Hand-over after the visit. The customer supplies handling units to builders of packing lines, who set them into their own fenced cells. They want a palletizing robot arm, complete with stand and vacuum gripper, to replace hand stacking. They need 400 a year.

**The work**
- Payload is 130 kg, gripper included, with the wrist 3.2 m from the robot's vertical axis.
- It picks a row of cartons up to 1.2 m long and 60 kg in all. The cartons are 200 to 400 mm high.
- Pallets are EN 13698-1: 1,200 x 800 mm, 144 mm high, with a 145 mm centre block. They stand on the floor, centred 2 m from the robot's axis. Finished loads are up to 2 m high, pallet included.
- It also lays out the empty pallets, 25 kg each.
- It swings through at least 300°, at 100°/s, and works three shifts.
- Some builders take the gripper off and fit their own tools, which must tilt and turn freely. The tool face is therefore ISO 9409-1-160-11-M12.

**The site**
- There is a concrete floor, with 1.5 x 1.5 m free for the stand. The crane lifts 2 t at a time.
- Supply is 400 V three-phase and air at 6 bar. Drives and controller stand in the customer's cabinet.
- The hall is dusty with cardboard, and it gets hosed down.

**When something stops**
- A stop or power cut must not drop the cartons, and the robot must still know its position afterwards.
- After a jam, a fitter must be able to free one joint at a time with the drives off.

**Our side**
We make cast and machined machinery. Our lathes take work up to 650 mm long, and we have no permanent metal moulds for castings of this size.

---

**1. Where the wrist has to go**

The cups' lips hang 585 mm below the wrist centre (200 to the tool face, 385 of gripper). To carry a 400 mm carton over a 2 m stack, the wrist must rise to 2,985 mm. The farthest row lies about 2,460 mm out.

- I use links of 1,280 and 1,605 mm (1,592.5 along the forearm, 200 up), with the shoulder 320 mm ahead of the swing axis.
- With the lower arm at its 85° limit, reach is 320 + 1,280 sin 85° + 1,605 = 3,200 mm.
- On the floor, with the shoulder at 780 mm, the far top row would be 3,070 mm from the shoulder. The links span 2,885 mm, so it is out of reach.
- A 1,030 mm pedestal brings that distance down to 2,440 mm. Longer links would also do it, but they load every joint.

**2. Six axes, with the forearm free to fold**

A four-axis palletizer with parallel rods is simpler, but it keeps its tool level. The builders' own tools must tilt, so I use six axes.

The forearm lies in the robot's middle plane. The lower arm starts near that plane and bows out to the right, so the forearm can fold down beside it. A fork on both sides of the forearm would need a second long casting.

**3. Carrying the arm's weight at the shoulder**

At full stretch the payload asks 130 x 9.81 x 2.88 = 3,670 N m. The links add about 8,000 N m (estimate). The shoulder drive is rated at 5,200 N m.

- A counterweight 0.8 m behind the shoulder would need 1.3 t, nearly the arm's own weight again, and the swing drive would have to turn it too.
- I use a spring balancer instead. Three nested coils pull on a pin 210 mm from the shoulder axis.
- Their rates, Gd⁴/8D³n, add up to 43 + 47 + 27 = 117 N/mm. Preload with the arm upright is 24 kN.
- At 85° the stroke is 221 mm, the force 50 kN and the lever 206 mm, which gives 10,300 N m.

The cost is stress. The outer spring sees 8FD/πd³ = 650 MPa at full stroke, or about 745 MPa with the wire's curvature. I have the springs peened and pre-set, because plain spring wire would take a set.

**4. Torque, axis by axis**

Three shifts make the rated torque the measure.

- **Swing:** the payload alone is 130 x 3.2² = 1,330 kg m², and about 3,600 with the arm (estimate). The peak of 11,000 N m reaches 100°/s in 0.6 s. The motor gives 28 x 185 = 5,180 N m before losses; the drive is rated at 4,400 and its reducer at 4,900.
- **Shoulder:** with the tool pointing down, the worst remainder after the balancer is about 5,150 N m (estimate) of 5,200. The brake holds 40 x 220 = 8,800 N m.
- **Elbow:** with the tool level, the payload takes 130 x 9.81 x 2.2 = 2,810 N m, and forearm and wrist add about 2,000 (estimate). The drive is rated at 4,900, so it has next to nothing in hand.
- **Roll and bend:** a loaded gripper tilted level has its weight about 0.6 m off the axis, or 765 N m. Both drives are rated at 1,260.
- **Turn:** gripper and row, taken as a 1.38 m bar, have 21 kg m². The rated 625 N m gives 30 rad/s². The reducer, at 630 N m, sets this limit.

Axes 1, 2, 3 and 6 use bought cycloidal reducers, whose own bearings carry the joints. Roll and bend use our own ground spur gears, because the forearm must stay hollow for cables and the wrist must stay slim.

The forearm tube runs in two taper roller bearings 338 mm apart. With the tool pointing down, the payload puts 5.1 kN on the rear one. At the tube's most stressed section, 144 outside and 116 inside, the payload causes 1,610 N m / 170 cm³ = 9 MPa, and roughly twice that with the wrist. With the tool level it stays under 30 MPa, where notched ductile iron endures about 110, so strength does not set its size.

**5. A forearm that fits the lathe**

The forearm is split into a tube shaft of 635 mm, an extender of 640 mm over its spigots, and the wrist fork. Each joint has a 160 mm spigot and twelve M12 screws. The balancer's rod, at 647 mm, is the longest turned piece.

**6. Gripping a row, and a pallet**

Three rails carry 21 bellows cups each. A 1.2 m row at least 260 mm wide covers at least 51 cups, and 51 x 66 N = 3,370 N against 590 N of weight. Uncovered cups shut by their own check valves. Each rail has its own ejector, so under a row that wide one failure leaves two rails holding.

The ejector valves are open without current, so a power cut leaves the vacuum on while the air lasts.

Cups alone would have to seal on a pallet's gapped deck boards. Two folding hooks take the pallet instead, each with two toes 185 mm apart that straddle the centre block. With the hooks closed, the pallet's weight acts outside their pivots and pulls them further shut.

**7. Lines, position and brakes**

- Motor and resolver cables run mostly inside: up through the hollow swing reducer, then through lower arm and forearm tube. At the elbow they pass outside.
- Air and gripper signals share the way up through the swing reducer, then run outside in a hose package of their own.
- A battery cell keeps the resolver electronics counting motor turns when the 24 V fails.
- Six buttons in a guarded slot each free one brake, from the 24 V supply.

**8. Making 400 a year**

- **Large housings and links:** sand-cast ductile iron. Welding would put long seams beside the bearing seats, and permanent moulds are ruled out. Patterns need draft, and hollows need core openings.
- **Covers over the gears and wrist:** sand-cast aluminium. The gear covers are dowelled to their housings as pairs, because both halves hold shaft bearings.
- **Gears:** 16MnCr5, hobbed, case-hardened and ground.
- **Pedestal:** S235 plate, cut, bent and welded. The robot's seats are milled after welding.
- **Hose hoop and the guards on the upper arm:** stainless sheet.
- **Gripper:** mainly 6061 plate and bar, and 6063 extruded rails.
- **Bought:** six servos with brakes, four reducers, bearings, seals, cups, ejectors, valves, clamps and dampers.

**9. Assembly and service**

1. Anchor the pedestal with twelve M24.
2. Join frame, swing reducer and base upside down; turn them over and bolt them down with eight M24.
3. Fit the cable tube, swing motor and shoulder reducer, then the lower arm, motor flange and shoulder motor.
4. Close the balancer in a press, then pin it to frame and arm.
5. Build the elbow housing with its gears aside and hang it on the arm. Add extender and wrist.
6. Draw in the harness through the empty window of the bend motor, then fit that motor and the covers.
7. Build the gripper aside and screw it on through holes in its plate, then fit the hose package and the connector hood.

Motors come off from outside, the two in the wrist after their covers, each on four screws. The brake goes with the motor, so the link must be slung or propped first. Fifteen oil plugs serve the gearboxes. Dimples at each joint mark zero.

**10. Check against the brief**

- **130 kg at 3.2 m:** reach met, 3,200 mm. With the tool pointing down, the shoulder has only 1% of rated torque in hand (estimate), to be tested. With the tool level, the load's centre lies 0.6 m ahead of the wrist and the shoulder needs about 5,900 N m (estimate), so the continuous rating is missed by 13%. The elbow is then close to its rating too, to be tested; if forearm and wrist ask more than 4,900 - 2,810 = 2,090 N m, it needs a larger drive as well. The shoulder needs a larger reducer and motor, for at least 6,500 N m, a tenth above that estimate, which adds weight.
- **60 kg of cartons:** met; the gripper is about 60 kg, which leaves 70.
- **Pallets at 2 m, loads 2 m high:** met. The far top row asks 2,440 mm of the links' 2,885, and the near bottom row bends the elbow to about 36° of its 70°.
- **Empty pallets:** to be tested; the toes reach only about 30 mm under the deck. How far a pallet may lie off centre must be worked out, and the toes lengthened to suit.
- **Swing:** 340°, met. 100°/s needs 3,083 rpm of the servo's 3,300, met; cycle to be tested.
- **Tool face:** met, with eleven M12 and a dowel hole on a 160 mm circle. It tilts ±120° and turns ±360°.
- **Floor space:** met, 1,280 mm square. The connector hood overhangs it by 190 mm at the back, more than 1 m up.
- **2 t lifts:** the estimate is 2,160 kg in all, and heavy castings may bring 2,450. The pedestal, about 670 kg, lifts separately, which leaves at most 1,780 kg for the robot. Met on these figures, with 220 kg left for the larger shoulder drive; to be weighed.
- **400 V and 6 bar:** met; the servos are 400 V, the cylinders are rated at 6 bar and the air filter at 10.
- **Cartons held in a power cut:** not met. The cups hold only while the air lasts, and a power cut can stop the compressor too. Loss of air will drop the cartons. An air receiver behind a check valve, sized from the ejectors' air use, must feed the ejectors until a fitter has let the row down with the brake buttons. For the buttons, each robot must come with a 24 V battery module for the cabinet, on the brakes' supply alone. When new, it frees one brake for at most 1.2 Ah / 0.8 A = 1.5 hours. Nobody may go under a hanging row.
- **Position kept, brakes freed singly:** provided for, to be tested.
- **Dust and hosing:** gaskets, seals and grommets close the boxes and gearboxes, but the cable ways through lower arm and forearm are open at their ends, so water can reach the wrist motors: not met. A seal round each wire and cable of the harness must close the forearm at the wrist; to be tested. Motors, sockets, valves and switches in the open must be ordered to IP65, which the parts list does not state yet.
- **650 mm turning limit, no permanent moulds:** met; the balancer's rod leaves 3 mm.
- **400 a year, three shifts:** the processes suit the number; the life of springs, gears and hoses is to be tested.

Another weak spot is the hose loop for the turn axis. Fully wound it bends to about 30 mm radius, where 60 is usual for a driven hose. It needs a life trial on the first robot. If the hose splits, the cartons fall, so the loop must be laid out anew to keep 60 mm.

The larger shoulder drive, the air receiver, the battery module, the cable seal, the IP65 ratings, the longer toes and the new hose loop are not in the model below yet, and all of them hold up its release.

design.py (build123d, millimetres) builds the pieces and their assembly, and ends with product, the parts list, where each made piece names the folder of its shop programs. Part 1 of 6:

FILE: design.py
"""Six-axis palletizing robot, 130 kg at 3.2 m, on its pedestal, with hose package and vacuum gripper."""

import math
from bisect import bisect
from collections import namedtuple
from functools import cache
from itertools import accumulate

from build123d import *


X, Y, Z = Vector(1, 0, 0), Vector(0, 1, 0), Vector(0, 0, 1)
ORIGIN = Vector(0, 0, 0)

# ---------------------------------------------------------------- axes
PEDESTAL_H = 1030
SHOULDER_X, SHOULDER_Z = 320, 780
LOWER_ARM_L, ELBOW_RISE, FOREARM_L, FLANGE_X = 1280, 200, 1592.5, 200
POSE = {"swing": 10, "shoulder": 14, "elbow": -30, "roll": 0, "bend": 106, "turn": -4}
RANGE = {"swing": (-170, 170), "shoulder": (-65, 85), "elbow": (-180, 70), "roll": (-300, 300), "bend": (-120, 120), "turn": (-360, 360)}

WORLD = Location()
FOOT = Pos(0, 0, PEDESTAL_H)
SWING = FOOT * Rot(0, 0, POSE["swing"])
SHOULDER = SWING * Pos(SHOULDER_X, 0, SHOULDER_Z) * Rot(0, POSE["shoulder"], 0)
ELBOW = SHOULDER * Pos(0, 0, LOWER_ARM_L) * Rot(0, POSE["elbow"], 0)
ROLL = ELBOW * Pos(0, 0, ELBOW_RISE) * Rot(POSE["roll"], 0, 0)
WRIST = ROLL * Pos(FOREARM_L, 0, 0)
TILT = WRIST * Rot(0, POSE["bend"], 0)
GRIP = TILT * Pos(FLANGE_X, 0, 0) * Rot(0, -90, 0) * Rot(0, 0, POSE["turn"])

# ---------------------------------------------------------------- shop standards
STOCK = 4  # on the machined faces of castings
PLAY = 0.05  # off the shaft in a running or locating fit
TIGHT = 0.03  # on the shaft in a press fit
SMALL_SHRINK, LARGE_SHRINK = 0.05, 0.09  # on the shaft, where the hub goes on hot
SMALL_JOURNAL, LARGE_JOURNAL = 0.02, 0.04  # over the bore of a bearing
PITCH = {3: 0.5, 4: 0.7, 5: 0.8, 6: 1, 8: 1.25, 10: 1.5, 12: 1.75, 16: 2, 20: 2.5, 24: 3}
CLEAR = {3: 3.4, 4: 4.5, 5: 5.5, 6: 6.6, 8: 9, 10: 11, 12: 13.5, 16: 17.5, 24: 28}
DRILL_POINT = 0.3  # of the diameter, at 118 degrees
PLUG_D, PLUG_PITCH, PLUG_SEAT = 16, 1.5, 28  # DIN 908 oil plugs, each on a spot face
SPOT = 3  # a spot face lies so deep in a cast skin
EYE_BOLT = {16: (40, 30), 20: (48, 34)}  # DIN 580: spot face, and depth of thread
GASKET_T, GASKET_GAP = 1.5, 1.2  # free, and squeezed by a fifth
NIPPLE_D, NIPPLE_PITCH = 10, 1  # DIN 71412 grease nipples
MARK_D, MARK_DEPTH = 5, 3
G14_D, G14_PITCH = 13.16, 1.337  # G1/4
G12_D, G12_PITCH = 20.96, 1.814  # G1/2

# ---------------------------------------------------------------- bought drives
Motor = namedtuple("Motor", "side length flange pilot pcd screw stator gap shaft nose socket")
MAIN_MOTOR = Motor(180, 320, 19, 130, 200, 12, 156, 104, 40, 30, 24)
ROLL_MOTOR = Motor(150, 280, 15, 110, 165, 10, 130, 88, 35, 30, 20)
WRIST_MOTOR = Motor(112, 205, 12, 80, 124, 8, 96, 64, 30, 24, 18)
PILOT_H, SOCKET_DEPTH, CROSS_PIN_D, CROSS_PIN_IN = 10, 30, 5, 7

# along a reducer's axis, from its output face: the case flange lies from front to back
Reducer = namedtuple("Reducer", "d pilot pcd count screw front back length hub crank sun planet_w")
SWING_REDUCER = Reducer(460, 400, 430, 24, 12, 14, 144, 169, 370, 124, 72, 20)
SHOULDER_REDUCER = Reducer(370, 325, 347, 24, 12, 85, 115, 135, 280, 73, 17, 18)
ELBOW_REDUCER = Reducer(325, 280, 303, 16, 12, 35, 60, 112, 240, 62, 20, 16)
TURN_REDUCER = Reducer(172, 136, 154, 12, 8, 20, 40, 66, 112, 30, 9, 10)

# ---------------------------------------------------------------- features
# Machined features of a piece: at lists their mouths, out points away from the metal.
Bore = namedtuple("Bore", "at out d depth pitch through reamed", defaults=(0, False, False))
Seat = namedtuple("Seat", "at out d depth core lead above", defaults=(0, 0, 0, STOCK + 1))  # core: the diameter that is open already
Land = namedtuple("Land", "outline out core above", defaults=(None, STOCK + 1))
Groove = namedtuple("Groove", "at out bore d depth")  # a ring between two diameters
Gear = namedtuple("Gear", "module teeth shift z0 z1")
Fold = namedtuple("Fold", "at thick width path")  # path: straight lengths and (angle, inner radius) in turn


def plane(at, out, turn=0):
    return Plane(at, x_dir=(Y if abs(out.X) > 0.9 else X - out * out.X).rotate(Axis(ORIGIN, out), turn), z_dir=out)


def stand(at, out, turn=0):
    """The place of a piece whose own z points along out."""
    return plane(at, out, turn).location


def side(y):
    """The side view, x forward and z up, at y; it looks toward -y."""
    return Plane.XZ.offset(-y)


def polar(radius, angle):
    return radius * math.cos(math.radians(angle)), radius * math.sin(math.radians(angle))


def spots(at, points):
    return [at.from_local_coords(tuple(p)[:2]) for p in points]


def ring(at, out, pcd, count, first=0):
    return spots(plane(at, out), [polar(pcd / 2, first + 360 * k / count) for k in range(count)])


def shifted(points, by):
    return [Vector(p) + by for p in points]


def tapped(at, out, d, depth, through=False):
    return Bore(at, out, d, depth, PITCH[d], through)


def clear(at, out, d, depth):
    return Bore(at, out, CLEAR[d], depth, through=True)


def oil_port(at, out, depth):
    return Bore(at, out, PLUG_D, depth, PLUG_PITCH, True)


def faced_port(at, out, depth, face=PLUG_SEAT):
    return [Seat(at, out, face), oil_port(at, out, depth)]


def crane_thread(at, out, d):
    """Spot face and thread for an eye bolt, which is taken out again"""
    face, depth = EYE_BOLT[d]
    return [Seat(at, out, face), tapped(at, out, d, depth)]


def zero_mark(centre, out, radius):
    """A dimple that stands by its mate on the next link when the axis is at zero, to set the turn counter by"""
    return Bore([Vector(centre) + out * radius], out, MARK_D, MARK_DEPTH)


def drill_d(bore):
    under = bore.pitch or 0.2 * bore.reamed
    return bore.d if not under else round(bore.d - under + 0.01, 1) if bore.d < 14 else math.floor(2 * (bore.d - under)) / 2


def broken(profile):
    """A turned profile of (r, z) with the chamfers that its corners ask for as a third number."""
    points = []
    for before, corner, after in zip(profile[-1:] + profile, profile, profile[1:] + profile[:1]):
        here = Vector(corner[:2])
        cut = [here + (Vector(p[:2]) - here).normalized() * corner[2] for p in (before, after)] if len(corner) > 2 else [here]
        points += [(p.X, p.Y) for p in cut]
    return points


def half_section(profile, at=Plane.XY):
    return Face(Wire.make_polygon([at.from_local_coords((r, 0, z)) for r, z in broken(profile)]))


def turn(profile, at=Plane.XY, mode=Mode.ADD):
    revolve(half_section(profile, at), Axis(at.origin, at.z_dir), mode=mode)


def sleeve(bore, d, z0, z1):
    return [(bore / 2, z0), (d / 2, z0), (d / 2, z1), (bore / 2, z1)]


def posts(at, out, d, length, mode=Mode.ADD, draft=0):
    tip = d / 2 - length * math.tan(math.radians(draft))
    add([Solid.make_cone(d / 2, tip, length, plane(p, out)) if draft else Solid.make_cylinder(d / 2, length, plane(p, out)) for p in at], mode=mode)


def block(x0, x1, y0, y1, z0, z1, mode=Mode.ADD):
    add(Solid.make_box(x1 - x0, y1 - y0, z1 - z0, Plane((x0, y0, z0))), mode=mode)


def outline(points, at=Plane.XY):
    """A face through corners (u, v), rounded where a radius follows."""
    corners = []
    for before, corner, after in zip(points[-1:] + points, points, points[1:] + points[:1]):
        here = Vector(corner[:2])
        if len(corner) > 2:
            a, b = ((Vector(p[:2]) - here).normalized() for p in (before, after))
            half, r = math.radians(a.get_angle(b)) / 2, corner[2]
            corners.append([here + a * (r / math.tan(half)), here + (a + b).normalized() * (r / math.sin(half) - r), here + b * (r / math.tan(half))])
        else:
            corners.append([here])
    edges = []
    for corner, following in zip(corners, corners[1:] + corners[:1]):
        edges += [Edge.make_three_point_arc(*corner)] if len(corner) > 1 else []
        edges.append(Edge.make_line(corner[-1], following[0]))
    return at * Face(Wire(edges))


def oblong(u0, u1, v0, v1, radius, at=Plane.XY):
    return outline([(u0, v0, radius), (u1, v0, radius), (u1, v1, radius), (u0, v1, radius)], at)


def square(size, radius, at=Plane.XY):
    return oblong(-size / 2, size / 2, -size / 2, size / 2, radius, at)


def disc(d, at):
    return Face(Wire.make_circle(d / 2, at))


def belt(circles, grow=0, at=Plane.XY):
    """The face inside a belt round circles (u, v, r), listed anticlockwise."""
    leave = [math.degrees(math.atan2(b[1] - a[1], b[0] - a[0]) - math.acos((a[2] - b[2]) / math.dist(a[:2], b[:2]))) for a, b in zip(circles, circles[1:] + circles[:1])]
    on = lambda circle, angle: Vector(circle[:2]) + Vector(polar(circle[2] + grow, angle))
    edges = []
    for k, (circle, following) in enumerate(zip(circles, circles[1:] + circles[:1])):
        middle = leave[k - 1] + (leave[k] - leave[k - 1]) % 360 / 2
        edges += [Edge.make_three_point_arc(on(circle, leave[k - 1]), on(circle, middle), on(circle, leave[k])), Edge.make_line(on(circle, leave[k]), on(following, leave[k]))]
    return at * Face(Wire(edges))


def along(face, count, first=0):
    """Points at even steps round a face's rim, from the middle of its largest arc."""
    rim = face.outer_wire()
    start = rim.param_at_point(rim.edges().filter_by(GeomType.CIRCLE).sort_by(SortBy.RADIUS)[-1] @ 0.5)
    return [rim.position_at((start + (k + first) / count) % 1) for k in range(count)]


def machine(features):
    """Cuts lands, seats, grooves and holes out of the part that is being built."""
    tools = []
    for f in features:
        if isinstance(f, Land):
            tools.append(Solid.extrude(f.outline, f.out * f.above))
            continue
        r = f.d / 2
        if isinstance(f, Seat):
            mouth = [(r, -f.lead), (r + f.lead, 0), (r + f.lead, f.above)] if f.lead else [(r, f.above)]
            profile = [(0, -f.depth), (r, -f.depth), *mouth, (0, f.above)]
        elif isinstance(f, Groove):
            profile = sleeve(f.bore, f.d, -f.depth, 1)
        elif (f.pitch or f.reamed) and not f.through:
            core, floor = drill_d(f) / 2, -f.depth - 3 * f.pitch
            profile = [(0, floor - 2 * core * DRILL_POINT), *[(core, floor)] * bool(f.pitch), (core, -f.depth), (r, -f.depth), (r, 1), (0, 1)]
        else:
            profile = sleeve(0, f.d, -f.depth - f.through, 1)
        tool = Solid.revolve(half_section(profile), 360, Axis.Z)
        tools += [stand(p, f.out) * tool for p in f.at]
    if tools:
        add(tools, mode=Mode.SUBTRACT)


def section(x, y0, y1, z0, z1, n, slope):
    """A full, rounded outline across X; n: 2 an ellipse, 6 nearly square. Both halves lean in from z = 0, the parting, by slope."""
    y, half, edges = (y0 + y1) / 2, (y1 - y0) / 2, []
    for high in (z1, z0):
        lean, turns = slope * abs(high), [k * math.pi / 400 for k in range(401)]
        rise = [abs(math.sin(t)) ** (2 / n) if 0 < k < 400 else 0 for k, t in enumerate(turns)]
        fine = [Vector(x, y + (half - lean * r) * math.copysign(abs(math.cos(t)) ** (2 / n), math.cos(t)), high * r) for t, r in zip(turns, rise)]
        run = [0, *accumulate((b - a).length for a, b in zip(fine, fine[1:]))]
        marks = [(bisect(run, s := run[-1] * k / 12) - 1, s) for k in range(1, 12)]
        points = [fine[0], *(fine[i] + (fine[i + 1] - fine[i]) * ((s - run[i]) / (run[i + 1] - run[i])) for i, s in marks), fine[-1]]
        ways = [Vector(0, -lean, way * high).normalized() * (run[-1] / 12) for way in (1, -1)]
        edges.append(Edge.make_spline(points, ways, parameters=list(range(13)), scale=False))
    return Wire(edges)


def barrel(row, radius):
    """Rows that close a link beyond row in a barrel about y."""
    x, y0, y1, z0, z1, n = row
    return [(x + radius * math.sqrt(1 - f * f), y0, y1, z0 * f, z1 * f, n) for f in (0.97, 0.93, 0.87, 0.8, 0.7, 0.6, 0.5, 0.4, 0.3, 0.2, 0.12)]


def body(rows, count, at=Plane.XY, draft=2):
    """A smooth solid along X through rows (x, y0, y1, z0, z1, n), lofted over count even sections."""
    steps = [math.hypot(b[0] - a[0], max(abs(v - u) for u, v in zip(a[1:5], b[1:5]))) for a, b in zip(rows, rows[1:])]
    rates = [[(v - u) / h for u, v in zip(a, b)] for a, b, h in zip(rows, rows[1:], steps)]
    slopes = [rates[0], *([2 * p * q / (p + q) if p * q > 0 else 0 for p, q in zip(a, b)] for a, b in zip(rates, rates[1:])), rates[-1]]
    wires = []
    for i in range(count):
        s, k = i * sum(steps) / (count - 1), 0
        while k < len(steps) - 1 and s > steps[k]:
            s, k = s - steps[k], k + 1
        t, h = s / steps[k], steps[k]
        row = [(1 + 2 * t) * (1 - t) ** 2 * a + t * (1 - t) ** 2 * h * p + t * t * (3 - 2 * t) * b + t * t * (t - 1) * h * q for a, b, p, q in zip(rows[k], rows[k + 1], slopes[k], slopes[k + 1])]
        wires.append(at * section(*row, math.tan(math.radians(draft))))
    return Solid.make_loft(wires)


def inside(rows, wall):
    return [(x, y0 + wall, y1 - wall, z0 + wall, z1 - wall, n) for x, y0, y1, z0, z1, n in rows]


def legs(sheet):
    """The plane at the start of each straight and bend of a folded sheet, on its underside."""
    at, planes = sheet.at.location, []
    for step in sheet.path:
        planes.append(Plane(at))
        if isinstance(step, tuple):
            centre = step[1] + sheet.thick if step[0] > 0 else -step[1]
            at = at * Pos(0, 0, centre) * Rot(0, -step[0], 0) * Pos(0, 0, -centre)
        else:
            at = at * Pos(step, 0, 0)
    return planes


def fold(sheet):
    for at, step in zip(legs(sheet), sheet.path):
        edge = Face(Wire.make_polygon([at.from_local_coords((0, y * sheet.width / 2, z * sheet.thick)) for y, z in ((-1, 0), (1, 0), (1, 1), (-1, 1))]))
        if isinstance(step, tuple):
            centre = at.from_local_coords((0, 0, step[1] + sheet.thick if step[0] > 0 else -step[1]))
            revolve(edge, Axis(centre, at.y_dir * -step[0]), abs(step[0]))
        else:
            extrude(edge, step, dir=at.x_dir)


PRESSURE_ANGLE = 20
# Off each tooth, by module. The fast stages run free at any centre distance that their seats can have, and their play comes to the joint divided by the ratio.
# The pinion of each output stage is ground to suit its wheel and the measured centres of its housing.
BACKLASH = {1.5: 0.06, 2: 0.05, 3: 0.03}


def tip_r(gear):
    return gear.module * (gear.teeth / 2 + 1 + gear.shift)


def centres(a, b):
    return a.module * (a.teeth + b.teeth) / 2


def meshed(wheel, angle, toward, pinion):
    """The angle of a pinion that lies toward that side of a wheel."""
    return toward + 180 + (180 + (toward - angle) * wheel.teeth) / pinion.teeth


def cut_teeth(gear):
    """Involute gaps in the blank that is being built; a tooth lies on +x."""
    alpha, pitch_r, tip = math.radians(PRESSURE_ANGLE), gear.module * gear.teeth / 2, tip_r(gear)
    base, root = pitch_r * math.cos(alpha), tip - 2.25 * gear.module
    involute = lambda a: math.tan(a) - a
    tooth = (gear.module * (math.pi / 2 + 2 * gear.shift * math.tan(alpha)) - BACKLASH[gear.module]) / (2 * pitch_r) + involute(alpha)
    gap = lambda r: 180 / gear.teeth - math.degrees(tooth - involute(math.acos(min(base / r, 1))))
    low = max(base, root)
    radii = [low + (tip + 0.2 - low) * (k / 4) ** 1.5 for k in range(5)]
    left, right = ([polar(r, way * gap(r)) for r in radii] for way in (1, -1))
    floor = [left[0], *([polar(root, gap(root)), polar(root, -gap(root))] if root < base else []), right[0]]
    rim = [left[-1], (tip + 1, 0), right[-1]]
    lines = [Edge.make_line(a, b) for run in (floor, rim) for a, b in zip(run, run[1:])]
    arcs = [Edge.make_three_point_arc(*points) for flank in (left, right) for points in ([flank[::2]] if gear.teeth > 40 else [flank[:3], flank[2:]])]
    face = Face(Wire(arcs + lines))
    extrude([Pos(0, 0, gear.z0) * Rot(0, 0, (k + 0.5) * 360 / gear.teeth) * face for k in range(gear.teeth)], gear.z1 - gear.z0, dir=Z, mode=Mode.SUBTRACT)


def motor_seat(motor, at, out, wall, turned=0):
    """Land, pilot bore and four threads for a servo motor."""
    cored = motor.pilot - 2 * STOCK
    return [Land(square(motor.side + 2, motor.flange, plane(at, out, turned)), out, disc(cored, plane(at, out))),
            Seat([at], out, motor.pilot, wall, cored, 1),
            tapped(ring(at, out, motor.pcd, 4, 45 + turned), out, motor.screw, motor.screw + 7)]


def motor_pad(motor, at, out, thick, turned=0):
    extrude(square(motor.side, motor.flange, plane(at + out * STOCK, out, turned)), thick + STOCK, dir=-out)


# ---------------------------------------------------------------- pedestal
FLOOR_W, FLOOR_T, ANCHOR_SPAN = 1280, 20, 1170
COLUMN_W, COLUMN_CORNER, COLUMN_T, COLUMN_R = 840, 165, 10, 15
TOP_T, TOP_RIM, TOP_REAR, TOP_VENT = 40, 10, -490, 460
TOP_SUNK = 3  # the seats of the robot's pads are milled so deep, in one plane, after welding
COLUMN_H = PEDESTAL_H + TOP_SUNK - TOP_T - FLOOR_T
FOOT_PCD, FOOT_PAIR, FOOT_DOWEL = 800, 7.5, 16  # four pairs of M24 bolts, and two dowels
ANCHORS = [Vector(ANCHOR_SPAN / 2, ANCHOR_SPAN * (k / 3 - 0.5), FLOOR_T).rotate(Axis.Z, 90 * q) for q in range(4) for k in range(3)]
FOOT_BOLTS = [p for way in (1, -1) for p in ring(ORIGIN, Z, FOOT_PCD, 4, 45 + way * FOOT_PAIR)]
FOOT_DOWELS = ring(ORIGIN, Z, FOOT_PCD, 2, 45)
COLUMN_SETBACK = (COLUMN_R + COLUMN_T) * math.tan(math.radians(22.5))
COLUMN_FACE, COLUMN_FACET = COLUMN_W - 2 * (COLUMN_CORNER + COLUMN_SETBACK), COLUMN_CORNER * math.sqrt(2) - 2 * COLUMN_SETBACK
COLUMN_BEND = (45, COLUMN_R)
COLUMN_HALF = Fold(Plane((0, -COLUMN_W / 2, COLUMN_H / 2), x_dir=X, z_dir=Y), COLUMN_T, COLUMN_H,
                   [COLUMN_FACE / 2, COLUMN_BEND, COLUMN_FACET, COLUMN_BEND, COLUMN_FACE, COLUMN_BEND, COLUMN_FACET, COLUMN_BEND, COLUMN_FACE / 2])


def both_sides(points):
    """An outline that is symmetric about its first axis."""
    return points + [(p[0], -p[1], *p[2:]) for p in reversed(points)]


def make_floor_plate():
    with BuildPart() as plate:
        extrude(square(FLOOR_W, 10), FLOOR_T)
        machine([clear(ANCHORS, Z, 24, FLOOR_T)])
    return plate.part


def make_column_half():
    with BuildPart() as half:
        fold(COLUMN_HALF)
    return half.part


def make_top_plate():
    edge = COLUMN_W / 2 + TOP_RIM
    corner = edge - COLUMN_CORNER - TOP_RIM / 2
    with BuildPart() as plate:
        extrude(outline(both_sides([(edge, corner, 30), (corner, edge, 30), (TOP_REAR, edge, 20)]), Plane.XY.offset(TOP_SUNK)), TOP_T, dir=-Z)
        posts([Z * TOP_SUNK], -Z, TOP_VENT, TOP_T, Mode.SUBTRACT)
        machine(TOP_PLATE_CUTS)
    return plate.part


# ---------------------------------------------------------------- base
BASE_W, BASE_REAR, BASE_CORNER, BASE_H, BASE_WALL, PAD_H = 720, -747, 85, 100, 18, 12
TAIL_W, BOX_FRONT, BOX_H, HOOD_REAR, HOOD_T = 672, -420, 220, -830, 3
SEAT_Z, SEAT_T, BOLT_SEAT_Z = 150, 32, BASE_H + 2  # reducer 1 stands on the seat
STOP_R, STOP_ANGLE, STOP_D, DAMPER_H, OVERRUN = 356, 80, 40, 18, 1.5
STOP_SUNK, STOP_BOSS, STOP_TIGHT = 60, 72, 0.06  # a stop is pressed so deep into its boss
STOP_AT = Vector(*polar(STOP_R, STOP_ANGLE), SEAT_Z)
# The connector box is walled all round. Hood and connector plate close it on gaskets, and the lines leave through grommets in its floor
BOX_REAR, BOX_W, BOX_WALL, BOX_STOCK, BOX_RIM = -730, 640, 24, 6, BOX_H - GASKET_GAP
BOX_PLAN, BOX_ROOM = (BOX_REAR, BOX_FRONT, -BOX_W / 2, BOX_W / 2, 14), (BOX_REAR + BOX_WALL, BOX_FRONT - BOX_WALL, BOX_WALL - BOX_W / 2, BOX_W / 2 - BOX_WALL, 10)
HOOD_SCREWS = [Vector((BOX_REAR + BOX_FRONT) / 2 + 144 * u, 154 * v, BOX_RIM) for u in (-1, 0, 1) for v in range(-2, 3) if u or abs(v) == 2]
PANEL_W, PANEL_H, PANEL_T, PANEL_RIM, PANEL_Z = 424, 112, 4, 19, 161
PANEL, PANEL_X = plane((BOX_REAR, 0, PANEL_Z), -X), BOX_REAR - GASKET_GAP - PANEL_T
PANEL_PLAN, BOX_WINDOW = ((rim - PANEL_W / 2, PANEL_W / 2 - rim, rim - PANEL_H / 2, PANEL_H / 2 - rim, 10) for rim in (0, PANEL_RIM))
PANEL_SCREWS = [Vector(135 * (k - 1.5), way * (PANEL_H - PANEL_RIM) / 2) for k in range(4) for way in (1, -1)]
Grommet = namedtuple("Grommet", "d bore")
GROMMETS = {"Grommet": Grommet(64, 19), "Trunk grommet": Grommet(64, 24), "Hose grommet": Grommet(40, 17), "Bus grommet": Grommet(25, 5)}
BOX_WAYS = {"Trunk grommet": Vector(-535, -10, BASE_H), "Hose grommet": Vector(-580, -125, BASE_H), "Bus grommet": Vector(-600, 65, BASE_H)}
TUNNEL_CLAMPS = [Vector(-350, y, BASE_H - BASE_WALL) for y in (15, -45, 65)]
CASE_SCREWS = ring((0, 0, SEAT_Z - SEAT_T), -Z, SWING_REDUCER.pcd, SWING_REDUCER.count)
BASE_VENTS = [Vector(x, way * y, BASE_H) for x, y in ((300, 170), (150, 305), (-150, 305), (-395, 120), (-395, 200), (-395, 280)) for way in (1, -1)]  # they take the fixture's screws
BASE_CUTS = [
    clear(BASE_VENTS, Z, 6, BASE_WALL),
    Seat(ring(ORIGIN, Z, FOOT_PCD, 4, 45), -Z, 180),
    Seat([(STOP_AT.X, STOP_AT.Y, 0)], -Z, STOP_BOSS + 18),
    Seat([(0, 0, SEAT_Z - SEAT_T)], -Z, 456, core=SWING_REDUCER.pilot - 2 * STOCK),
    Bore(FOOT_DOWELS, -Z, FOOT_DOWEL, 22, reamed=True),
    Seat([(0, 0, SEAT_Z)], Z, 530, core=SWING_REDUCER.pilot - 2 * STOCK),
    Seat([(0, 0, SEAT_Z)], Z, SWING_REDUCER.pilot, SEAT_T + 1, SWING_REDUCER.pilot - 2 * STOCK, 1),
    clear(shifted(CASE_SCREWS, Z * SEAT_T), Z, SWING_REDUCER.screw, SEAT_T),
    Seat(shifted(FOOT_BOLTS, Z * BOLT_SEAT_Z), Z, 60),
    Seat([STOP_AT], Z, STOP_BOSS + 8),
    Seat([STOP_AT], Z, STOP_D, STOP_SUNK, lead=1),
    *crane_thread(ring(Z * (BASE_H - SPOT), Z, FOOT_PCD, 4, 45), Z, 16),  # to turn base, reducer and frame over
    *(Seat([at], Z, GROMMETS[name].d, BASE_WALL + 2) for name, at in BOX_WAYS.items()),
    Land(oblong(BOX_REAR - BOX_STOCK, *BOX_PLAN[1:], Plane.XY.offset(BOX_RIM)), Z, oblong(*BOX_ROOM, Plane.XY.offset(BOX_RIM))),
    Land(oblong(-TAIL_W / 2, TAIL_W / 2, -PANEL_H / 2 - 3, PANEL_H / 2 + 3, 1, PANEL), -X, above=BOX_STOCK + 1),
    tapped(HOOD_SCREWS, Z, 6, 15),
    tapped(shifted(TUNNEL_CLAMPS, Z * BASE_WALL), Z, 8, BASE_WALL, True),
    tapped(spots(PANEL, PANEL_SCREWS), -X, 6, 13),
]


def base_plan(inset, z):
    edge, tail = BASE_W / 2 - inset, TAIL_W / 2 - inset
    corner = BASE_W / 2 - BASE_CORNER - 0.4 * inset
    return outline(both_sides([(edge, corner, 60), (corner, edge, 60), (-300, edge, 60), (-380, tail, 60), (BASE_REAR + inset, tail, 24)]), Plane.XY.offset(z))


def foot_pads(z, width=64):
    return [belt([(*polar(FOOT_PCD / 2, 45 + 90 * q + way * FOOT_PAIR), width / 2) for way in (1, -1)], at=Plane.XY.offset(z)) for q in range(4)]


TOP_PLATE_CUTS = [
    clear(ring(Z * TOP_SUNK, Z, TOP_VENT + 40, 8), Z, 6, TOP_T),  # for the fixture's screws
    *(Land(pad, Z) for pad in foot_pads(0, 76)),
    Seat([(STOP_AT.X, STOP_AT.Y, 0)], Z, STOP_BOSS + 24),
    tapped(FOOT_BOLTS, Z, 24, TOP_T - TOP_SUNK, True),
    Bore(FOOT_DOWELS, Z, FOOT_DOWEL, 24, reamed=True),
]


@cache
def base_outside():
    with BuildPart() as base:
        extrude(base_plan(0, PAD_H), BASE_H - PAD_H, taper=2)
        fillet(base.edges().group_by(Axis.Z)[-1], 10)
        turn([(0, BASE_H - 2), (330, BASE_H - 2), (290, BASE_H + 18), (250, SEAT_Z + STOCK), (0, SEAT_Z + STOCK)])
        extrude(oblong(BOX_REAR - BOX_STOCK, *BOX_PLAN[1:], Plane.XY.offset(BASE_H - 1)), BOX_RIM + STOCK - BASE_H + 1, taper=1.5)
        extrude(oblong(*BOX_ROOM, Plane.XY.offset(BASE_H)), BOX_H, taper=-1.5, mode=Mode.SUBTRACT)
        posts(shifted(FOOT_BOLTS, Z * (BASE_H - 8)), Z, 56, STOCK + 10, draft=5)
        posts([(STOP_AT.X, STOP_AT.Y, -STOCK)], Z, STOP_BOSS + 12, SEAT_Z + 2 * STOCK, draft=2)
        extrude(foot_pads(-STOCK), PAD_H + STOCK, dir=Z)
    return base.part


@cache
def base_room():
    ceiling, cored = BASE_H - BASE_WALL, SWING_REDUCER.pilot / 2 - STOCK
    with BuildPart() as room:
        extrude(base_plan(BASE_WALL, -STOCK - 1), ceiling + STOCK + 1, taper=2)
        fillet(room.edges().group_by(Axis.Z)[-1], 6)
        extrude(foot_pads(-STOCK - 1), BASE_H, dir=Z, mode=Mode.SUBTRACT)
        for q in range(4):  # webs tie the pads to the rim and the cone
            extrude(oblong(300, 460, -14, 14, 4, plane((0, 0, PAD_H), Z, 45 + 90 * q)), BASE_H, dir=Z, mode=Mode.SUBTRACT)
        turn([(0, ceiling - 1), (296, ceiling - 1), (250, SEAT_Z - SEAT_T - STOCK), (cored, SEAT_Z - SEAT_T - STOCK), (cored, SEAT_Z + 10), (0, SEAT_Z + 10)])
        extrude(oblong(*BOX_WINDOW, PANEL), BOX_WALL + 2, both=True)
        posts(shifted(FOOT_BOLTS, Z * -(STOCK + 1)), Z, 30, BASE_H + 20)
    return room.part


def make_base():
    with BuildPart() as base:
        add(base_outside())
        add(base_room(), mode=Mode.SUBTRACT)
        machine(BASE_CUTS)
    return base.part


HOOD_W, HOOD_LOW, HOOD_FRONT = TAIL_W + 8, 24, -400
HOOD = Fold(Plane(((HOOD_REAR + HOOD_FRONT) / 2, -HOOD_W / 2 - HOOD_T, HOOD_LOW), x_dir=Z, z_dir=Y), HOOD_T, HOOD_FRONT - HOOD_REAR,
            [BOX_H - HOOD_LOW - 4, (90, 4), HOOD_W - 8, (90, 4), BOX_H - HOOD_LOW - 4])
# sockets of the connector plate: y and hole
SOCKETS = {"power": (-20, 50), "bus": (60, 20), "user": (-110, 20), "air": (-160, 20)}
SOCKET_AT = {name: Vector(PANEL_X, y, PANEL_Z) for name, (y, _) in SOCKETS.items()}
EARTH_AT, NUT_H, LUG_T, SERRATED_T = Vector(PANEL_X, 160, PANEL_Z), 5.2, 1, 0.7  # the earth lug lies between two M6 nuts
EARTH_STACK = SERRATED_T + NUT_H + LUG_T
SOCKET_IN = 22


def make_connector_hood():
    with BuildPart() as hood:
        fold(HOOD)
        for corner in ([(HOOD_REAR, BOX_H - 20), (HOOD_REAR, HOOD_LOW), (HOOD_REAR + 50, HOOD_LOW)], [(HOOD_FRONT, BASE_H + 20), (HOOD_FRONT - 60, HOOD_LOW), (HOOD_FRONT, HOOD_LOW)]):
            extrude(outline(corner, side(0)), HOOD_W, both=True, mode=Mode.SUBTRACT)
        machine([clear(shifted(HOOD_SCREWS, Z * (GASKET_GAP + HOOD_T)), Z, 6, HOOD_T)])
    return hood.part


def make_connector_plate():
    with BuildPart() as plate:
        extrude(oblong(*PANEL_PLAN), PANEL_T)
        machine([clear([*PANEL_SCREWS, X * EARTH_AT.Y], -Z, 6, PANEL_T), *(Bore([X * y], -Z, d + 0.4, PANEL_T, through=True) for y, d in SOCKETS.values())])
    return plate.part


STOP_PIN_L, STOP_PEG_L = 195, 52


def stop_profile(length):
    return [(0, 1 - STOP_SUNK), ((STOP_D + STOP_TIGHT) / 2, 1 - STOP_SUNK, 2), ((STOP_D + STOP_TIGHT) / 2, length, 2), (0, length)]


def stop_cuts(length):
    return [tapped([Z * length], Z, 12, 18)]  # for the puller


def make_stop(length):
    with BuildPart() as pin:
        turn(stop_profile(length))
        machine(stop_cuts(length))
    return pin.part


def make_stop_pin():
    return make_stop(STOP_PIN_L)


def make_stop_peg():
    return make_stop(STOP_PEG_L)


def damper_places(centre, radius, low, high):
    """Mouth and direction of the two dampers that a peg meets just past the angles low and high of the side view."""
    places = []
    for angle, way in ((low - OVERRUN, 1), (high + OVERRUN, -1)):
        radial = X.rotate(Axis.Y, -angle)
        out = radial.cross(Y) * way
        places.append((Vector(centre) + radial * radius - out * (STOP_D / 2 + DAMPER_H), out, radial))
    return places


# ---------------------------------------------------------------- turning frame
RING_Z = SEAT_Z - SWING_REDUCER.front + SWING_REDUCER.length
RING_D, RING_PILOT, RING_PCD, RING_SCREWS = 634, 566, 600, 24
DECK_Z, DECK_UNDER, FLOOR_UNDER = 405, 374, 385
CHEEK_D, CHEEK_IN, HUB_Y = 430, -25, -40
CHEEK_OUT = HUB_Y + SHOULDER_REDUCER.front
BALANCER_Y, TRUNNION_X, TRUNNION_Z, TRUNNION_SPAN, TRUNNION_WALL = -100, -415, 620, 456, 44
TRUNNION_SEATS = [(Vector(TRUNNION_X, BALANCER_Y + way * TRUNNION_SPAN / 2, TRUNNION_Z), Y * way) for way in (1, -1)]
TRUNNION_D, TRUNNION_PCD = 60, 80
RIGHT_WALL, LEFT_WALL = -315, 115
BOWL = [(FLOOR_UNDER, 200, 365), (480, 280, 425), (570, 335, 462), (680, 360, 478), (820, 360, 478)]  # z, x of the front corner, x of the front
BOWL_REAR = [(-488, 700, 72), (-488, 548, 72), (-372, 470, 60), (-372, FLOOR_UNDER - 5)]
RIGHT_TOP = [(600, 565), (405, 565, 60), (350, 500, 50), (205, 500, 40), (195, 800, 40), (80, 790, 150), (-110, 715, 300)]
LEFT_TOP = [(600, 780), (110, 780), (20, 730, 200)]
SWING_PINION_R, SWING_WHEEL_R, SWING_WHEEL_Z, SWING_PAD_D = 36, 180, (332, 362), 218
SWING_MOTOR_AT = Vector(*polar(SWING_PINION_R + SWING_WHEEL_R, 78), DECK_Z)
CABLE_TUBE_D, CABLE_TUBE_PCD, CABLE_TUBE_Z = 114, 132, DECK_Z - 2
POCKET_X, POCKET_Z, POCKET_W, POCKET_H, POCKET_RIM, POCKET_Y = -222, 562, 240, 274, 18, 200  # the boards' pocket
POCKET = plane((POCKET_X, POCKET_Y, POCKET_Z), -Y)
POCKET_SCREWS = spots(POCKET, [(u * (POCKET_W - POCKET_RIM) / 2, v * 90) for u in (1, -1) for v in (-1, 0, 1)] + [(u * 50, v * (POCKET_H - POCKET_RIM) / 2) for u in (1, -1) for v in (1, -1)])
POCKET_WAY = Vector(POCKET_X, LEFT_WALL - 2, 486)
BUS_WAY = POCKET_WAY - X * 66
CHEEK_AT = Vector(SHOULDER_X, CHEEK_OUT, SHOULDER_Z)
SHOULDER_PEG_R = 250
SHOULDER_DAMPERS = damper_places((SHOULDER_X, -2, SHOULDER_Z), SHOULDER_PEG_R, 90 - RANGE["shoulder"][1], 90 - RANGE["shoulder"][0])
SWING_LUG, SWING_LUG_W = plane((*polar(STOP_R, STOP_ANGLE + 180), 330), Z, STOP_ANGLE + 180), 36
SWING_DAMPERS = [(SWING_LUG.from_local_coords((0, way * SWING_LUG_W / 2)), SWING_LUG.y_dir * way) for way in (1, -1)]
FRAME_HOSE_CLAMP = Vector(-295, RIGHT_WALL - 3, 690)
FRAME_OIL, OIL_NECK, OIL_WAY = [Vector(x, y, DECK_Z + 16) for x, y in ((-84, 274), (210, 190))], 36, 14  # filler and vent look sideways from two necks on the deck
LEVEL_OUT = Vector(*polar(1, 90 + 180 / RING_SCREWS))
SWING_LEVEL = LEVEL_OUT * (RING_D / 2 + 10) + Z * (sum(SWING_WHEEL_Z) / 2)  # the oil stands in the input mesh
DECK_CLAMPS = [Vector(x, y, DECK_Z + 10) for x, y in ((95, -135), (-130, -225), (170, 225), (-190, -110))]
# Four M20 eye bolts, 1200 kg each, lift the whole robot with its lower arm leaning back and its forearm folded
FRAME_EYES = [*(at - out * (TRUNNION_WALL / 2) + Z * 92 for at, out in TRUNNION_SEATS), Vector(172, RIGHT_WALL + 11, 806), Vector(-20, 96, 736)]
EYE_POST_D, EYE_POST_FEET = 42, (TRUNNION_Z + 35, TRUNNION_Z + 35, 540, 660)
WALL_RIBS = [((-306, 410), (-306, 480), 16), ((-193, 410), (-193, 470), 16), ((-8, 420), (-62, 570), 26)]  # on the right wall: both ends, and half the width
BLANKS = [([Vector(x, RIGHT_WALL, 422) for x in (-340, -114)], -Y), ([Vector(263, -277, 510), Vector(323, -228, 510)], Z)]  # threads for a user's cable clips, shut by screws
MOTOR_WAY = Vector(165, 15, 465)
FRAME_EYE_CUTS = crane_thread(FRAME_EYES, Z, 20)
FRAME_CUTS = [
    Seat([(0, 0, RING_Z)], -Z, 660, core=RING_PILOT - 2 * STOCK),
    Seat([(0, 0, RING_Z)], -Z, RING_PILOT, 14, RING_PILOT - 2 * STOCK, 1),
    tapped(ring((0, 0, RING_Z), -Z, RING_PCD, RING_SCREWS), -Z, 12, 22),
    *(cut for at, land, d in ((SWING_MOTOR_AT, SWING_PAD_D + 4, MAIN_MOTOR.pilot), (Z * CABLE_TUBE_Z, 156, CABLE_TUBE_D)) for cut in (
        Seat([(at.X, at.Y, DECK_UNDER)], -Z, d, at.Z - DECK_UNDER + STOCK + 1, d - 2 * STOCK),
        Seat([at], Z, land, core=d, above=STOCK + 5))),
    tapped(ring(SWING_MOTOR_AT, Z, MAIN_MOTOR.pcd, 4, 45), Z, MAIN_MOTOR.screw, 19),
    tapped(ring((0, 0, CABLE_TUBE_Z), Z, CABLE_TUBE_PCD, 3, -90), Z, 6, 14),
    Bore([Vector(p.X, p.Y - 22, DECK_UNDER) for p in FRAME_OIL], -Z, OIL_WAY, FRAME_OIL[0].Z + 4 - DECK_UNDER),
    Seat(FRAME_OIL, Y, PLUG_SEAT),
    Bore(FRAME_OIL, Y, PLUG_D, 20, PLUG_PITCH),
    *faced_port([SWING_LEVEL], Y, (RING_D - RING_PILOT) / 2 + 10, 34),
    Bore([BUS_WAY + Y * 4], Y, GROMMETS["Bus grommet"].d, 30, through=True),
    tapped(*BLANKS[0], 10, 22, True),
    tapped(*BLANKS[1], 10, 15),
    zero_mark(Z * (SEAT_Z + STOP_PIN_L + 10), Vector(*polar(1, STOP_ANGLE)), RING_D / 2),  # over the stop pin
    zero_mark((SHOULDER_X, HUB_Y + STOP_PEG_L + 10, SHOULDER_Z), Z, CHEEK_D / 2),  # beside the lower arm's peg
    tapped(DECK_CLAMPS, Z, 8, 14),
    Seat([CHEEK_AT], Y, SHOULDER_REDUCER.d + 24, core=SHOULDER_REDUCER.pilot - 2 * STOCK),
    Seat([CHEEK_AT], Y, SHOULDER_REDUCER.pilot, 34, SHOULDER_REDUCER.pilot - 2 * STOCK, 1),
    tapped(ring(CHEEK_AT, Y, SHOULDER_REDUCER.pcd, SHOULDER_REDUCER.count), Y, SHOULDER_REDUCER.screw, 23),
    Land(oblong(-POCKET_W / 2 - 1, POCKET_W / 2 + 1, -POCKET_H / 2 - 1, POCKET_H / 2 + 1, 26, POCKET), Y,
         oblong(POCKET_RIM - POCKET_W / 2, POCKET_W / 2 - POCKET_RIM, POCKET_RIM - POCKET_H / 2, POCKET_H / 2 - POCKET_RIM, 14, POCKET)),
    tapped(POCKET_SCREWS, Y, 6, 14),
    *(cut for at, out in TRUNNION_SEATS for cut in (Seat([at], out, 104, core=TRUNNION_D - 2 * STOCK),
                                                    Seat([at], out, TRUNNION_D, TRUNNION_WALL + 1, TRUNNION_D - 2 * STOCK, 1),
                                                    tapped(ring(at, out, TRUNNION_PCD, 4, 45), out, 8, 16))),
    Seat([FRAME_HOSE_CLAMP], -Y, 52),
    tapped([FRAME_HOSE_CLAMP], -Y, 12, 25, True),
    tapped([SWING_DAMPERS[0][0]], SWING_DAMPERS[0][1], 10, SWING_LUG_W, True),
    *(tapped([at], out, 10, 18) for at, out, _ in SHOULDER_DAMPERS),
]


def bowl_plan(z, corner, front, hollow=False):
    right, left, cheek, wall, rear = (RIGHT_WALL + 22, LEFT_WALL - 28, CHEEK_OUT - 50, 20, -620) if hollow else (RIGHT_WALL, LEFT_WALL, CHEEK_OUT - 5, 0, -600)
    return outline([(rear, right), (corner - wall / 2, right, 180 - wall), (front - wall, -130, 180 - wall), (front - wall, cheek, 30 - wall),
                    (175 - wall, cheek, 80), (55 - wall / 2, left - 8, 80), (-110, left, 300), (rear, left)], Plane.XY.offset(z))


@cache
def frame_outside():
    with BuildPart() as frame:
        loft([bowl_plan(*row) for row in BOWL])
        loft([bowl_plan(max(z, DECK_Z), corner, front, True) for z, corner, front in BOWL], mode=Mode.SUBTRACT)
        for top, way in ((RIGHT_TOP, -Y), (LEFT_TOP, Y)):
            extrude(outline([(-700, FLOOR_UNDER - 5), (-700, 900), (600, 900), *top, *BOWL_REAR], side(CHEEK_IN + 3)), 400, dir=way, mode=Mode.SUBTRACT)
        turn([(0, RING_Z - STOCK), (RING_D / 2, RING_Z - STOCK), (RING_D / 2, DECK_Z - 5, 8), (0, DECK_Z - 5)])
        posts(ring((0, 0, RING_Z - STOCK), Z, RING_PCD + 14, RING_SCREWS), Z, 38, 70, draft=2)
        turn([(0, CHEEK_IN), (CHEEK_D / 2, CHEEK_IN, 6), (CHEEK_D / 2, CHEEK_OUT - 2, 10), (194, CHEEK_OUT - 2), (192, CHEEK_OUT + STOCK), (0, CHEEK_OUT + STOCK)], plane((SHOULDER_X, 0, SHOULDER_Z), Y))
        extrude(outline([(CHEEK_OUT - 10, DECK_Z - 10), (190, DECK_Z - 10), (190, DECK_Z + 8), (CHEEK_OUT - 10, 580)], plane((235, 0, 0), X)), 22, dir=X)  # rib under the cheek
        posts([SWING_MOTOR_AT + Z * STOCK], -Z, SWING_PAD_D, 30 + STOCK)
        for port in FRAME_OIL:
            extrude(oblong(-OIL_NECK / 2, OIL_NECK / 2, -OIL_NECK, STOCK, 4, plane((port.X, port.Y, DECK_Z - 6), Z)), OIL_NECK + 4, taper=1.5)
        posts([SWING_LEVEL + Y * STOCK], -Y, 32, 24)
        for eye, foot in zip(FRAME_EYES, EYE_POST_FEET):
            turn([(0, foot), (EYE_POST_D / 2, foot, 12), (EYE_POST_D / 2, eye.Z + STOCK), (0, eye.Z + STOCK)], plane((eye.X, eye.Y, 0), Z))
        for low, high, r in WALL_RIBS:
            loft([belt([(*low, r), (*high, r)], grow, side(RIGHT_WALL + y)) for y, grow in ((1, 1), (-7, -9))])
        posts(BLANKS[1][0], -Z, 26, 32)
        posts(DECK_CLAMPS, -Z, 26, 17)
        extrude(oblong(-POCKET_W / 2, POCKET_W / 2, -POCKET_H / 2, POCKET_H / 2, 28, POCKET.offset(-STOCK)), POCKET_Y + STOCK - LEFT_WALL + 5, dir=-Y)
        for at, out in TRUNNION_SEATS:
            posts([at + out * STOCK], -out, 100, TRUNNION_WALL + STOCK, draft=-1.5)
        posts([FRAME_HOSE_CLAMP - Y * STOCK], Y, 48, 25 + STOCK, draft=-1.5)
        extrude(oblong(-60, 24, -SWING_LUG_W / 2, SWING_LUG_W / 2, 4, SWING_LUG), 22, both=True)
        for at, out, radial in SHOULDER_DAMPERS:
            extrude(oblong(-65, 26, -22, 22, 12, Plane(at, x_dir=radial, z_dir=out)), 36, dir=-out)
    return frame.part


@cache
def frame_room():
    cored = SHOULDER_REDUCER.pilot / 2 - STOCK
    with BuildPart() as room:
        turn([(0, RING_Z - 10), (RING_PILOT / 2 - STOCK, RING_Z - 10), (RING_PILOT / 2 - STOCK, RING_Z + 10), (RING_PILOT / 2 + 2, RING_Z + 14), (RING_PILOT / 2 + 2, DECK_UNDER), (0, DECK_UNDER)])
        posts([(0, 0, DECK_Z + 5)], -Z, CABLE_TUBE_D - 2 * STOCK, 50)
        posts([SWING_MOTOR_AT + Z * 10], -Z, MAIN_MOTOR.pilot - 2 * STOCK, 50)
        turn([(0, CHEEK_IN - 1), (cored + 9, CHEEK_IN - 1), (cored + 7, CHEEK_OUT - 32), (cored, CHEEK_OUT - 28), (cored, CHEEK_OUT + 10), (0, CHEEK_OUT + 10)], plane((SHOULDER_X, 0, SHOULDER_Z), Y))
        extrude(oblong(POCKET_RIM - POCKET_W / 2, POCKET_W / 2 - POCKET_RIM, POCKET_RIM - POCKET_H / 2, POCKET_H / 2 - POCKET_RIM, 14, POCKET.offset(-10)), POCKET_Y + 8 - LEFT_WALL, dir=-Y)
        posts([CHEEK_AT + Y * STOCK], Y, SHOULDER_REDUCER.d + 36, 80)
        posts([POCKET_WAY + Y * 10], -Y, 64, 45)
        posts([MOTOR_WAY + Y * 70], -Y, 64, 100)
        for at, out in TRUNNION_SEATS:
            posts([at + out * 10], -out, TRUNNION_D - 2 * STOCK, TRUNNION_WALL + 15)
    return room.part


def make_frame():
    with BuildPart() as frame:
        add(frame_outside())
        add(frame_room(), mode=Mode.SUBTRACT)
        machine(FRAME_CUTS + FRAME_EYE_CUTS)
    return frame.part


# ---------------------------------------------------------------- lower arm
# along the arm: z; y of the outer and the inner side; how far it reaches forward (-) and back (+); fullness
ARM_ROWS = [(0, -212, -48, -190, 190, 4), (180, -245, -48, -160, 185, 4), (357, -290, -62, -138, 168, 4), (511, -335, -108, -118, 202, 4), (665, -378, -165, -106, 243, 4),
            (820, -408, -208, -106, 262, 4), (976, -420, -236, -110, 268, 4), (1100, -415, -252, -122, 245, 4), (LOWER_ARM_L, -402, -258, -150, 158, 4)]
ARM_PLANE = Plane(ORIGIN, x_dir=Z, z_dir=-X)
ARM_WALL, HUB_R, HEAD_R, HEAD_BOSS_R, HUB_T, HUB_LIP = 13, 190, 150, 134, 44, 5
HEAD_Y, RECESS_D, RECESS_Y, HEAD_PCD, HEAD_SCREWS = -250, 200, -282, 150, 12
HUB_AT, HEAD_AT = Vector(0, HUB_Y, 0), Vector(0, HEAD_Y, LOWER_ARM_L)
CARRIER_BOLTS = [polar(115, 60 + 120 * post + 14 * (k - 1.5)) for post in range(3) for k in range(4)]  # through the posts of reducer 2
CRANK_R, CRANK_PIN_D, CRANK_PCD, LUG_OUT, LUG_GAP = 210, 50, 74, -162, 60  # the balancer's pin
CRANK_ANGLE = math.degrees(math.atan2(TRUNNION_Z - SHOULDER_Z, TRUNNION_X - SHOULDER_X))  # the spring is slackest with the arm upright
CRANK = polar(CRANK_R, CRANK_ANGLE)
CRANK_AT = Vector(CRANK[0], LUG_OUT, CRANK[1])
SHOULDER_PEG_AT = Vector(0, HUB_Y, SHOULDER_PEG_R)
ELBOW_PEG_R, ELBOW_PEG_ANGLE = 205, 15
ELBOW_DAMPERS = damper_places((0, -221, LOWER_ARM_L), ELBOW_PEG_R, ELBOW_PEG_ANGLE - RANGE["elbow"][1], ELBOW_PEG_ANGLE - RANGE["elbow"][0])
BUTTRESS, BUTTRESS_W = [(-22, 0, 3), (110, 0, 20), (110, -80), (36, -80), (-22, -36, 10)], 52  # under each of these dampers, from its middle into the arm's flank
ARM_EYES = [Vector(-65, -244, 1090), Vector(-35, -72, 430)]
ARM_HOSE_CLAMPS = [Vector(-62, -303, 290), Vector(-118, -423, 990)]
ARM_CLAMP = Vector(72, -105, 250)
ARM_WINDOW = (-150, 10, 880, 1020)  # the harness leaves here
LOWER_ARM_CUTS = [
    Seat([HUB_AT + Y * HUB_LIP], Y, 330),
    Seat([HUB_AT + Y * HUB_LIP], Y, SHOULDER_REDUCER.hub, HUB_LIP, lead=1),
    tapped(spots(plane(HUB_AT, Y), CARRIER_BOLTS), Y, 16, 29),
    Seat([HEAD_AT + Y * HUB_LIP], Y, 280),
    Seat([HEAD_AT + Y * HUB_LIP], Y, ELBOW_REDUCER.hub, HUB_LIP, lead=1),
    clear(ring(HEAD_AT, Y, HEAD_PCD, HEAD_SCREWS, 15), Y, 16, HEAD_Y - RECESS_Y + STOCK),
    Seat([SHOULDER_PEG_AT], Y, STOP_BOSS + 8),
    Seat([SHOULDER_PEG_AT], Y, STOP_D, STOP_SUNK, lead=1),
    Seat([(0, RECESS_Y, LOWER_ARM_L)], -Y, RECESS_D - 16),
    Seat([CRANK_AT], -Y, 100, core=CRANK_PIN_D - 2 * STOCK, above=60),
    Seat([CRANK_AT], -Y, CRANK_PIN_D, HUB_Y - LUG_OUT + 1, CRANK_PIN_D - 2 * STOCK, 1),
    tapped(ring(CRANK_AT, -Y, CRANK_PCD, 4, 45), -Y, 6, 14),
    Seat(ARM_HOSE_CLAMPS, -Y, 52),
    tapped(ARM_HOSE_CLAMPS, -Y, 12, 22),
    tapped([ARM_CLAMP + Y * 16], Y, 8, 16, True),
    *crane_thread(ARM_EYES, Y, 16),
    zero_mark(HEAD_AT - Y * 8, X.rotate(Axis.Y, -ELBOW_PEG_ANGLE), HEAD_BOSS_R),  # beside the elbow housing's peg
    *(tapped([at], out, 10, 18) for at, out, _ in ELBOW_DAMPERS),
]


def arm_body():
    return body(barrel(ARM_ROWS[0], -HUB_R)[::-1] + ARM_ROWS + barrel(ARM_ROWS[-1], HEAD_R), 40, ARM_PLANE)

def arm_hollow():
    rows = inside(ARM_ROWS, ARM_WALL)
    rows = barrel(rows[0], ARM_WALL - HUB_R)[::-2] + rows + barrel(rows[-1], HEAD_R - ARM_WALL)[::2]
    sections = []
    for z, y0, y1, front, back, _ in rows:
        ahead, behind = -0.05 * front, 0.07 * back  # the sides close in toward both edges
        r = 0.45 * min(y1 - y0 - 2 * behind, back - front)
        sections.append(outline([(-back, y0 + behind, r), (-front, y0 + ahead, r), (-front, y1 - ahead, r), (-back, y1 - behind, r)], Plane.XY.offset(z)))
    loft(sections, ruled=True)


def arm_bosses(mode):
    """What stands on the arm's skin and reaches into its hollow."""
    turn([(0, -HUB_T), (166, -HUB_T), (160, HUB_LIP + STOCK), (0, HUB_LIP + STOCK)], plane(HUB_AT, Y), mode)
    turn([(0, -50), (130, -50), (HEAD_BOSS_R, -20), (HEAD_BOSS_R, HUB_LIP + STOCK), (0, HUB_LIP + STOCK)], plane(HEAD_AT, Y), mode)
    extrude(belt([(*CRANK, 50), (-140, -50, 22), (-160, 90, 18)], at=side(HUB_Y)), HUB_Y - LUG_OUT - 2, dir=-Y, mode=mode)
    posts([CRANK_AT - Y * STOCK], Y, 94, 10, mode)
    posts([SHOULDER_PEG_AT + Y * STOCK], -Y, STOP_BOSS, STOP_SUNK + 8 + STOCK, mode)
    posts(shifted(ARM_HOSE_CLAMPS, Y * -STOCK), Y, 46, 44, mode)
    posts([ARM_CLAMP], Y, 56, 56, mode)
    posts(shifted(ARM_EYES, Y * STOCK), -Y, 38, 52, mode)


@cache
def lower_arm_outside():
    with BuildPart() as arm:
        add(arm_body())
        arm_bosses(Mode.ADD)
        for at, out, radial in ELBOW_DAMPERS:
            extrude(outline(BUTTRESS, Plane(at, x_dir=-Y, z_dir=out.cross(Y))), BUTTRESS_W / 2, both=True)
    return arm.part


@cache
def lower_arm_room():
    with BuildPart() as room:
        arm_hollow()
        extrude(outline([(-260, 0), (-135, 0, 25), (-105, -220), (-260, -220)], plane((-230, 0, 0), X)), 460, dir=X)  # the hub's mouth
        arm_bosses(Mode.SUBTRACT)
        posts([HEAD_AT], -Y, RECESS_D + 36, 170, Mode.SUBTRACT)
        turn([(0, STOCK), (RECESS_D / 2 - 4, STOCK, 3), (RECESS_D / 2 + 4, 130), (0, 130)], plane((0, RECESS_Y, LOWER_ARM_L), -Y))
        slot = plane((0, BALANCER_Y + LUG_GAP / 2, 0), -Y, CRANK_ANGLE)  # for the balancer's eye and the sweep of its rod
        extrude(outline([(CRANK_R + u, *rest) for u, *rest in ((70, 170), (-66, 170), (-66, -25, 40), (-38, -60, 20), (-40, -170), (70, -170))], slot), LUG_GAP, dir=-Y)
        posts([CRANK_AT - Y * 10], Y, CRANK_PIN_D - 2 * STOCK, HUB_Y - LUG_OUT + 12)
        posts([ARM_CLAMP + Y * 16], Y, 36, 45)
        extrude(oblong(*ARM_WINDOW, 50, side(-205)), 100, dir=-Y)
    return room.part


def make_lower_arm():
    with BuildPart() as arm:
        add(lower_arm_outside())
        add(lower_arm_room(), mode=Mode.SUBTRACT)
        machine(LOWER_ARM_CUTS)
    return arm.part


# ---------------------------------------------------------------- elbow housing and the gears of axis 4
ROLL_WHEEL, ROLL_PINION = Gear(3, 100, -0.4, -180, -140), Gear(3, 13, 0.4, -182, -138)
ROLL_IDLER, ROLL_INPUT = Gear(1.5, 120, -0.3, -206, -184), Gear(1.5, 16, 0.3, -208, -182)
IDLER_ANGLE, INPUT_ANGLE = 20, -25
TUBE_AT = Vector(0, 0, ELBOW_RISE)
IDLER_AT = TUBE_AT + Vector(0, *polar(centres(ROLL_WHEEL, ROLL_PINION), IDLER_ANGLE))
INPUT_AT = IDLER_AT + Vector(0, *polar(centres(ROLL_IDLER, ROLL_INPUT), INPUT_ANGLE))
GEAR_CASE = [(0, ELBOW_RISE, 160), (INPUT_AT.Y, INPUT_AT.Z, 64), (IDLER_AT.Y, IDLER_AT.Z, 100)]
CASE_FRONT, CASE_FLOOR, CASE_SPLIT, CASE_RIM, NOSE_X, BARREL_W, BARREL_R = -112, -132, -190, 26, 270, 244, 96
ELBOW_PARTING = ELBOW_RISE + BARREL_W / 2 - BARREL_R
ROLL_MOTOR_AT = INPUT_AT + X * -104
Bearing = namedtuple("Bearing", "bore d width")
FRONT_BEARING, REAR_BEARING, IDLER_BEARING = Bearing(150, 210, 38), Bearing(130, 180, 32), Bearing(25, 52, 16.25)  # 32930, 32926, 30205
FRONT_SEAL, REAR_SEAL = Bearing(180, 215, 15), Bearing(110, 130, 12)
FRONT_BEARING_X, REAR_BEARING_X, IDLER_X = 210, -93, (-208, -136)
CUP_SHIM, TUBE_SHIM, BEND_SHIM = 0.75, 3, 1  # shims, chosen after measuring, preload each pair of bearings
INPUT_BEARING, INPUT_RACE = Bearing(15, 35, 11), 19.3  # NU 202: it carries the far end of the pinion of motor 4 in the gear cover
INPUT_SEAT = INPUT_AT + X * (ROLL_INPUT.z0 - 2)
ELBOW_FACE = Vector(0, HEAD_Y + ELBOW_REDUCER.back, 0)
ELBOW_PINION_R, ELBOW_WHEEL_R, ELBOW_WHEEL_Y = 20, 76, (-116, -96)
ELBOW_MOTOR_AT = Vector(ELBOW_PINION_R + ELBOW_WHEEL_R, 130, 0)
PINION_BEARING, PINION_RACE = Bearing(45, 75, 16), 52.5  # NU 1009: it carries the long pinion of axis 3 right behind its teeth
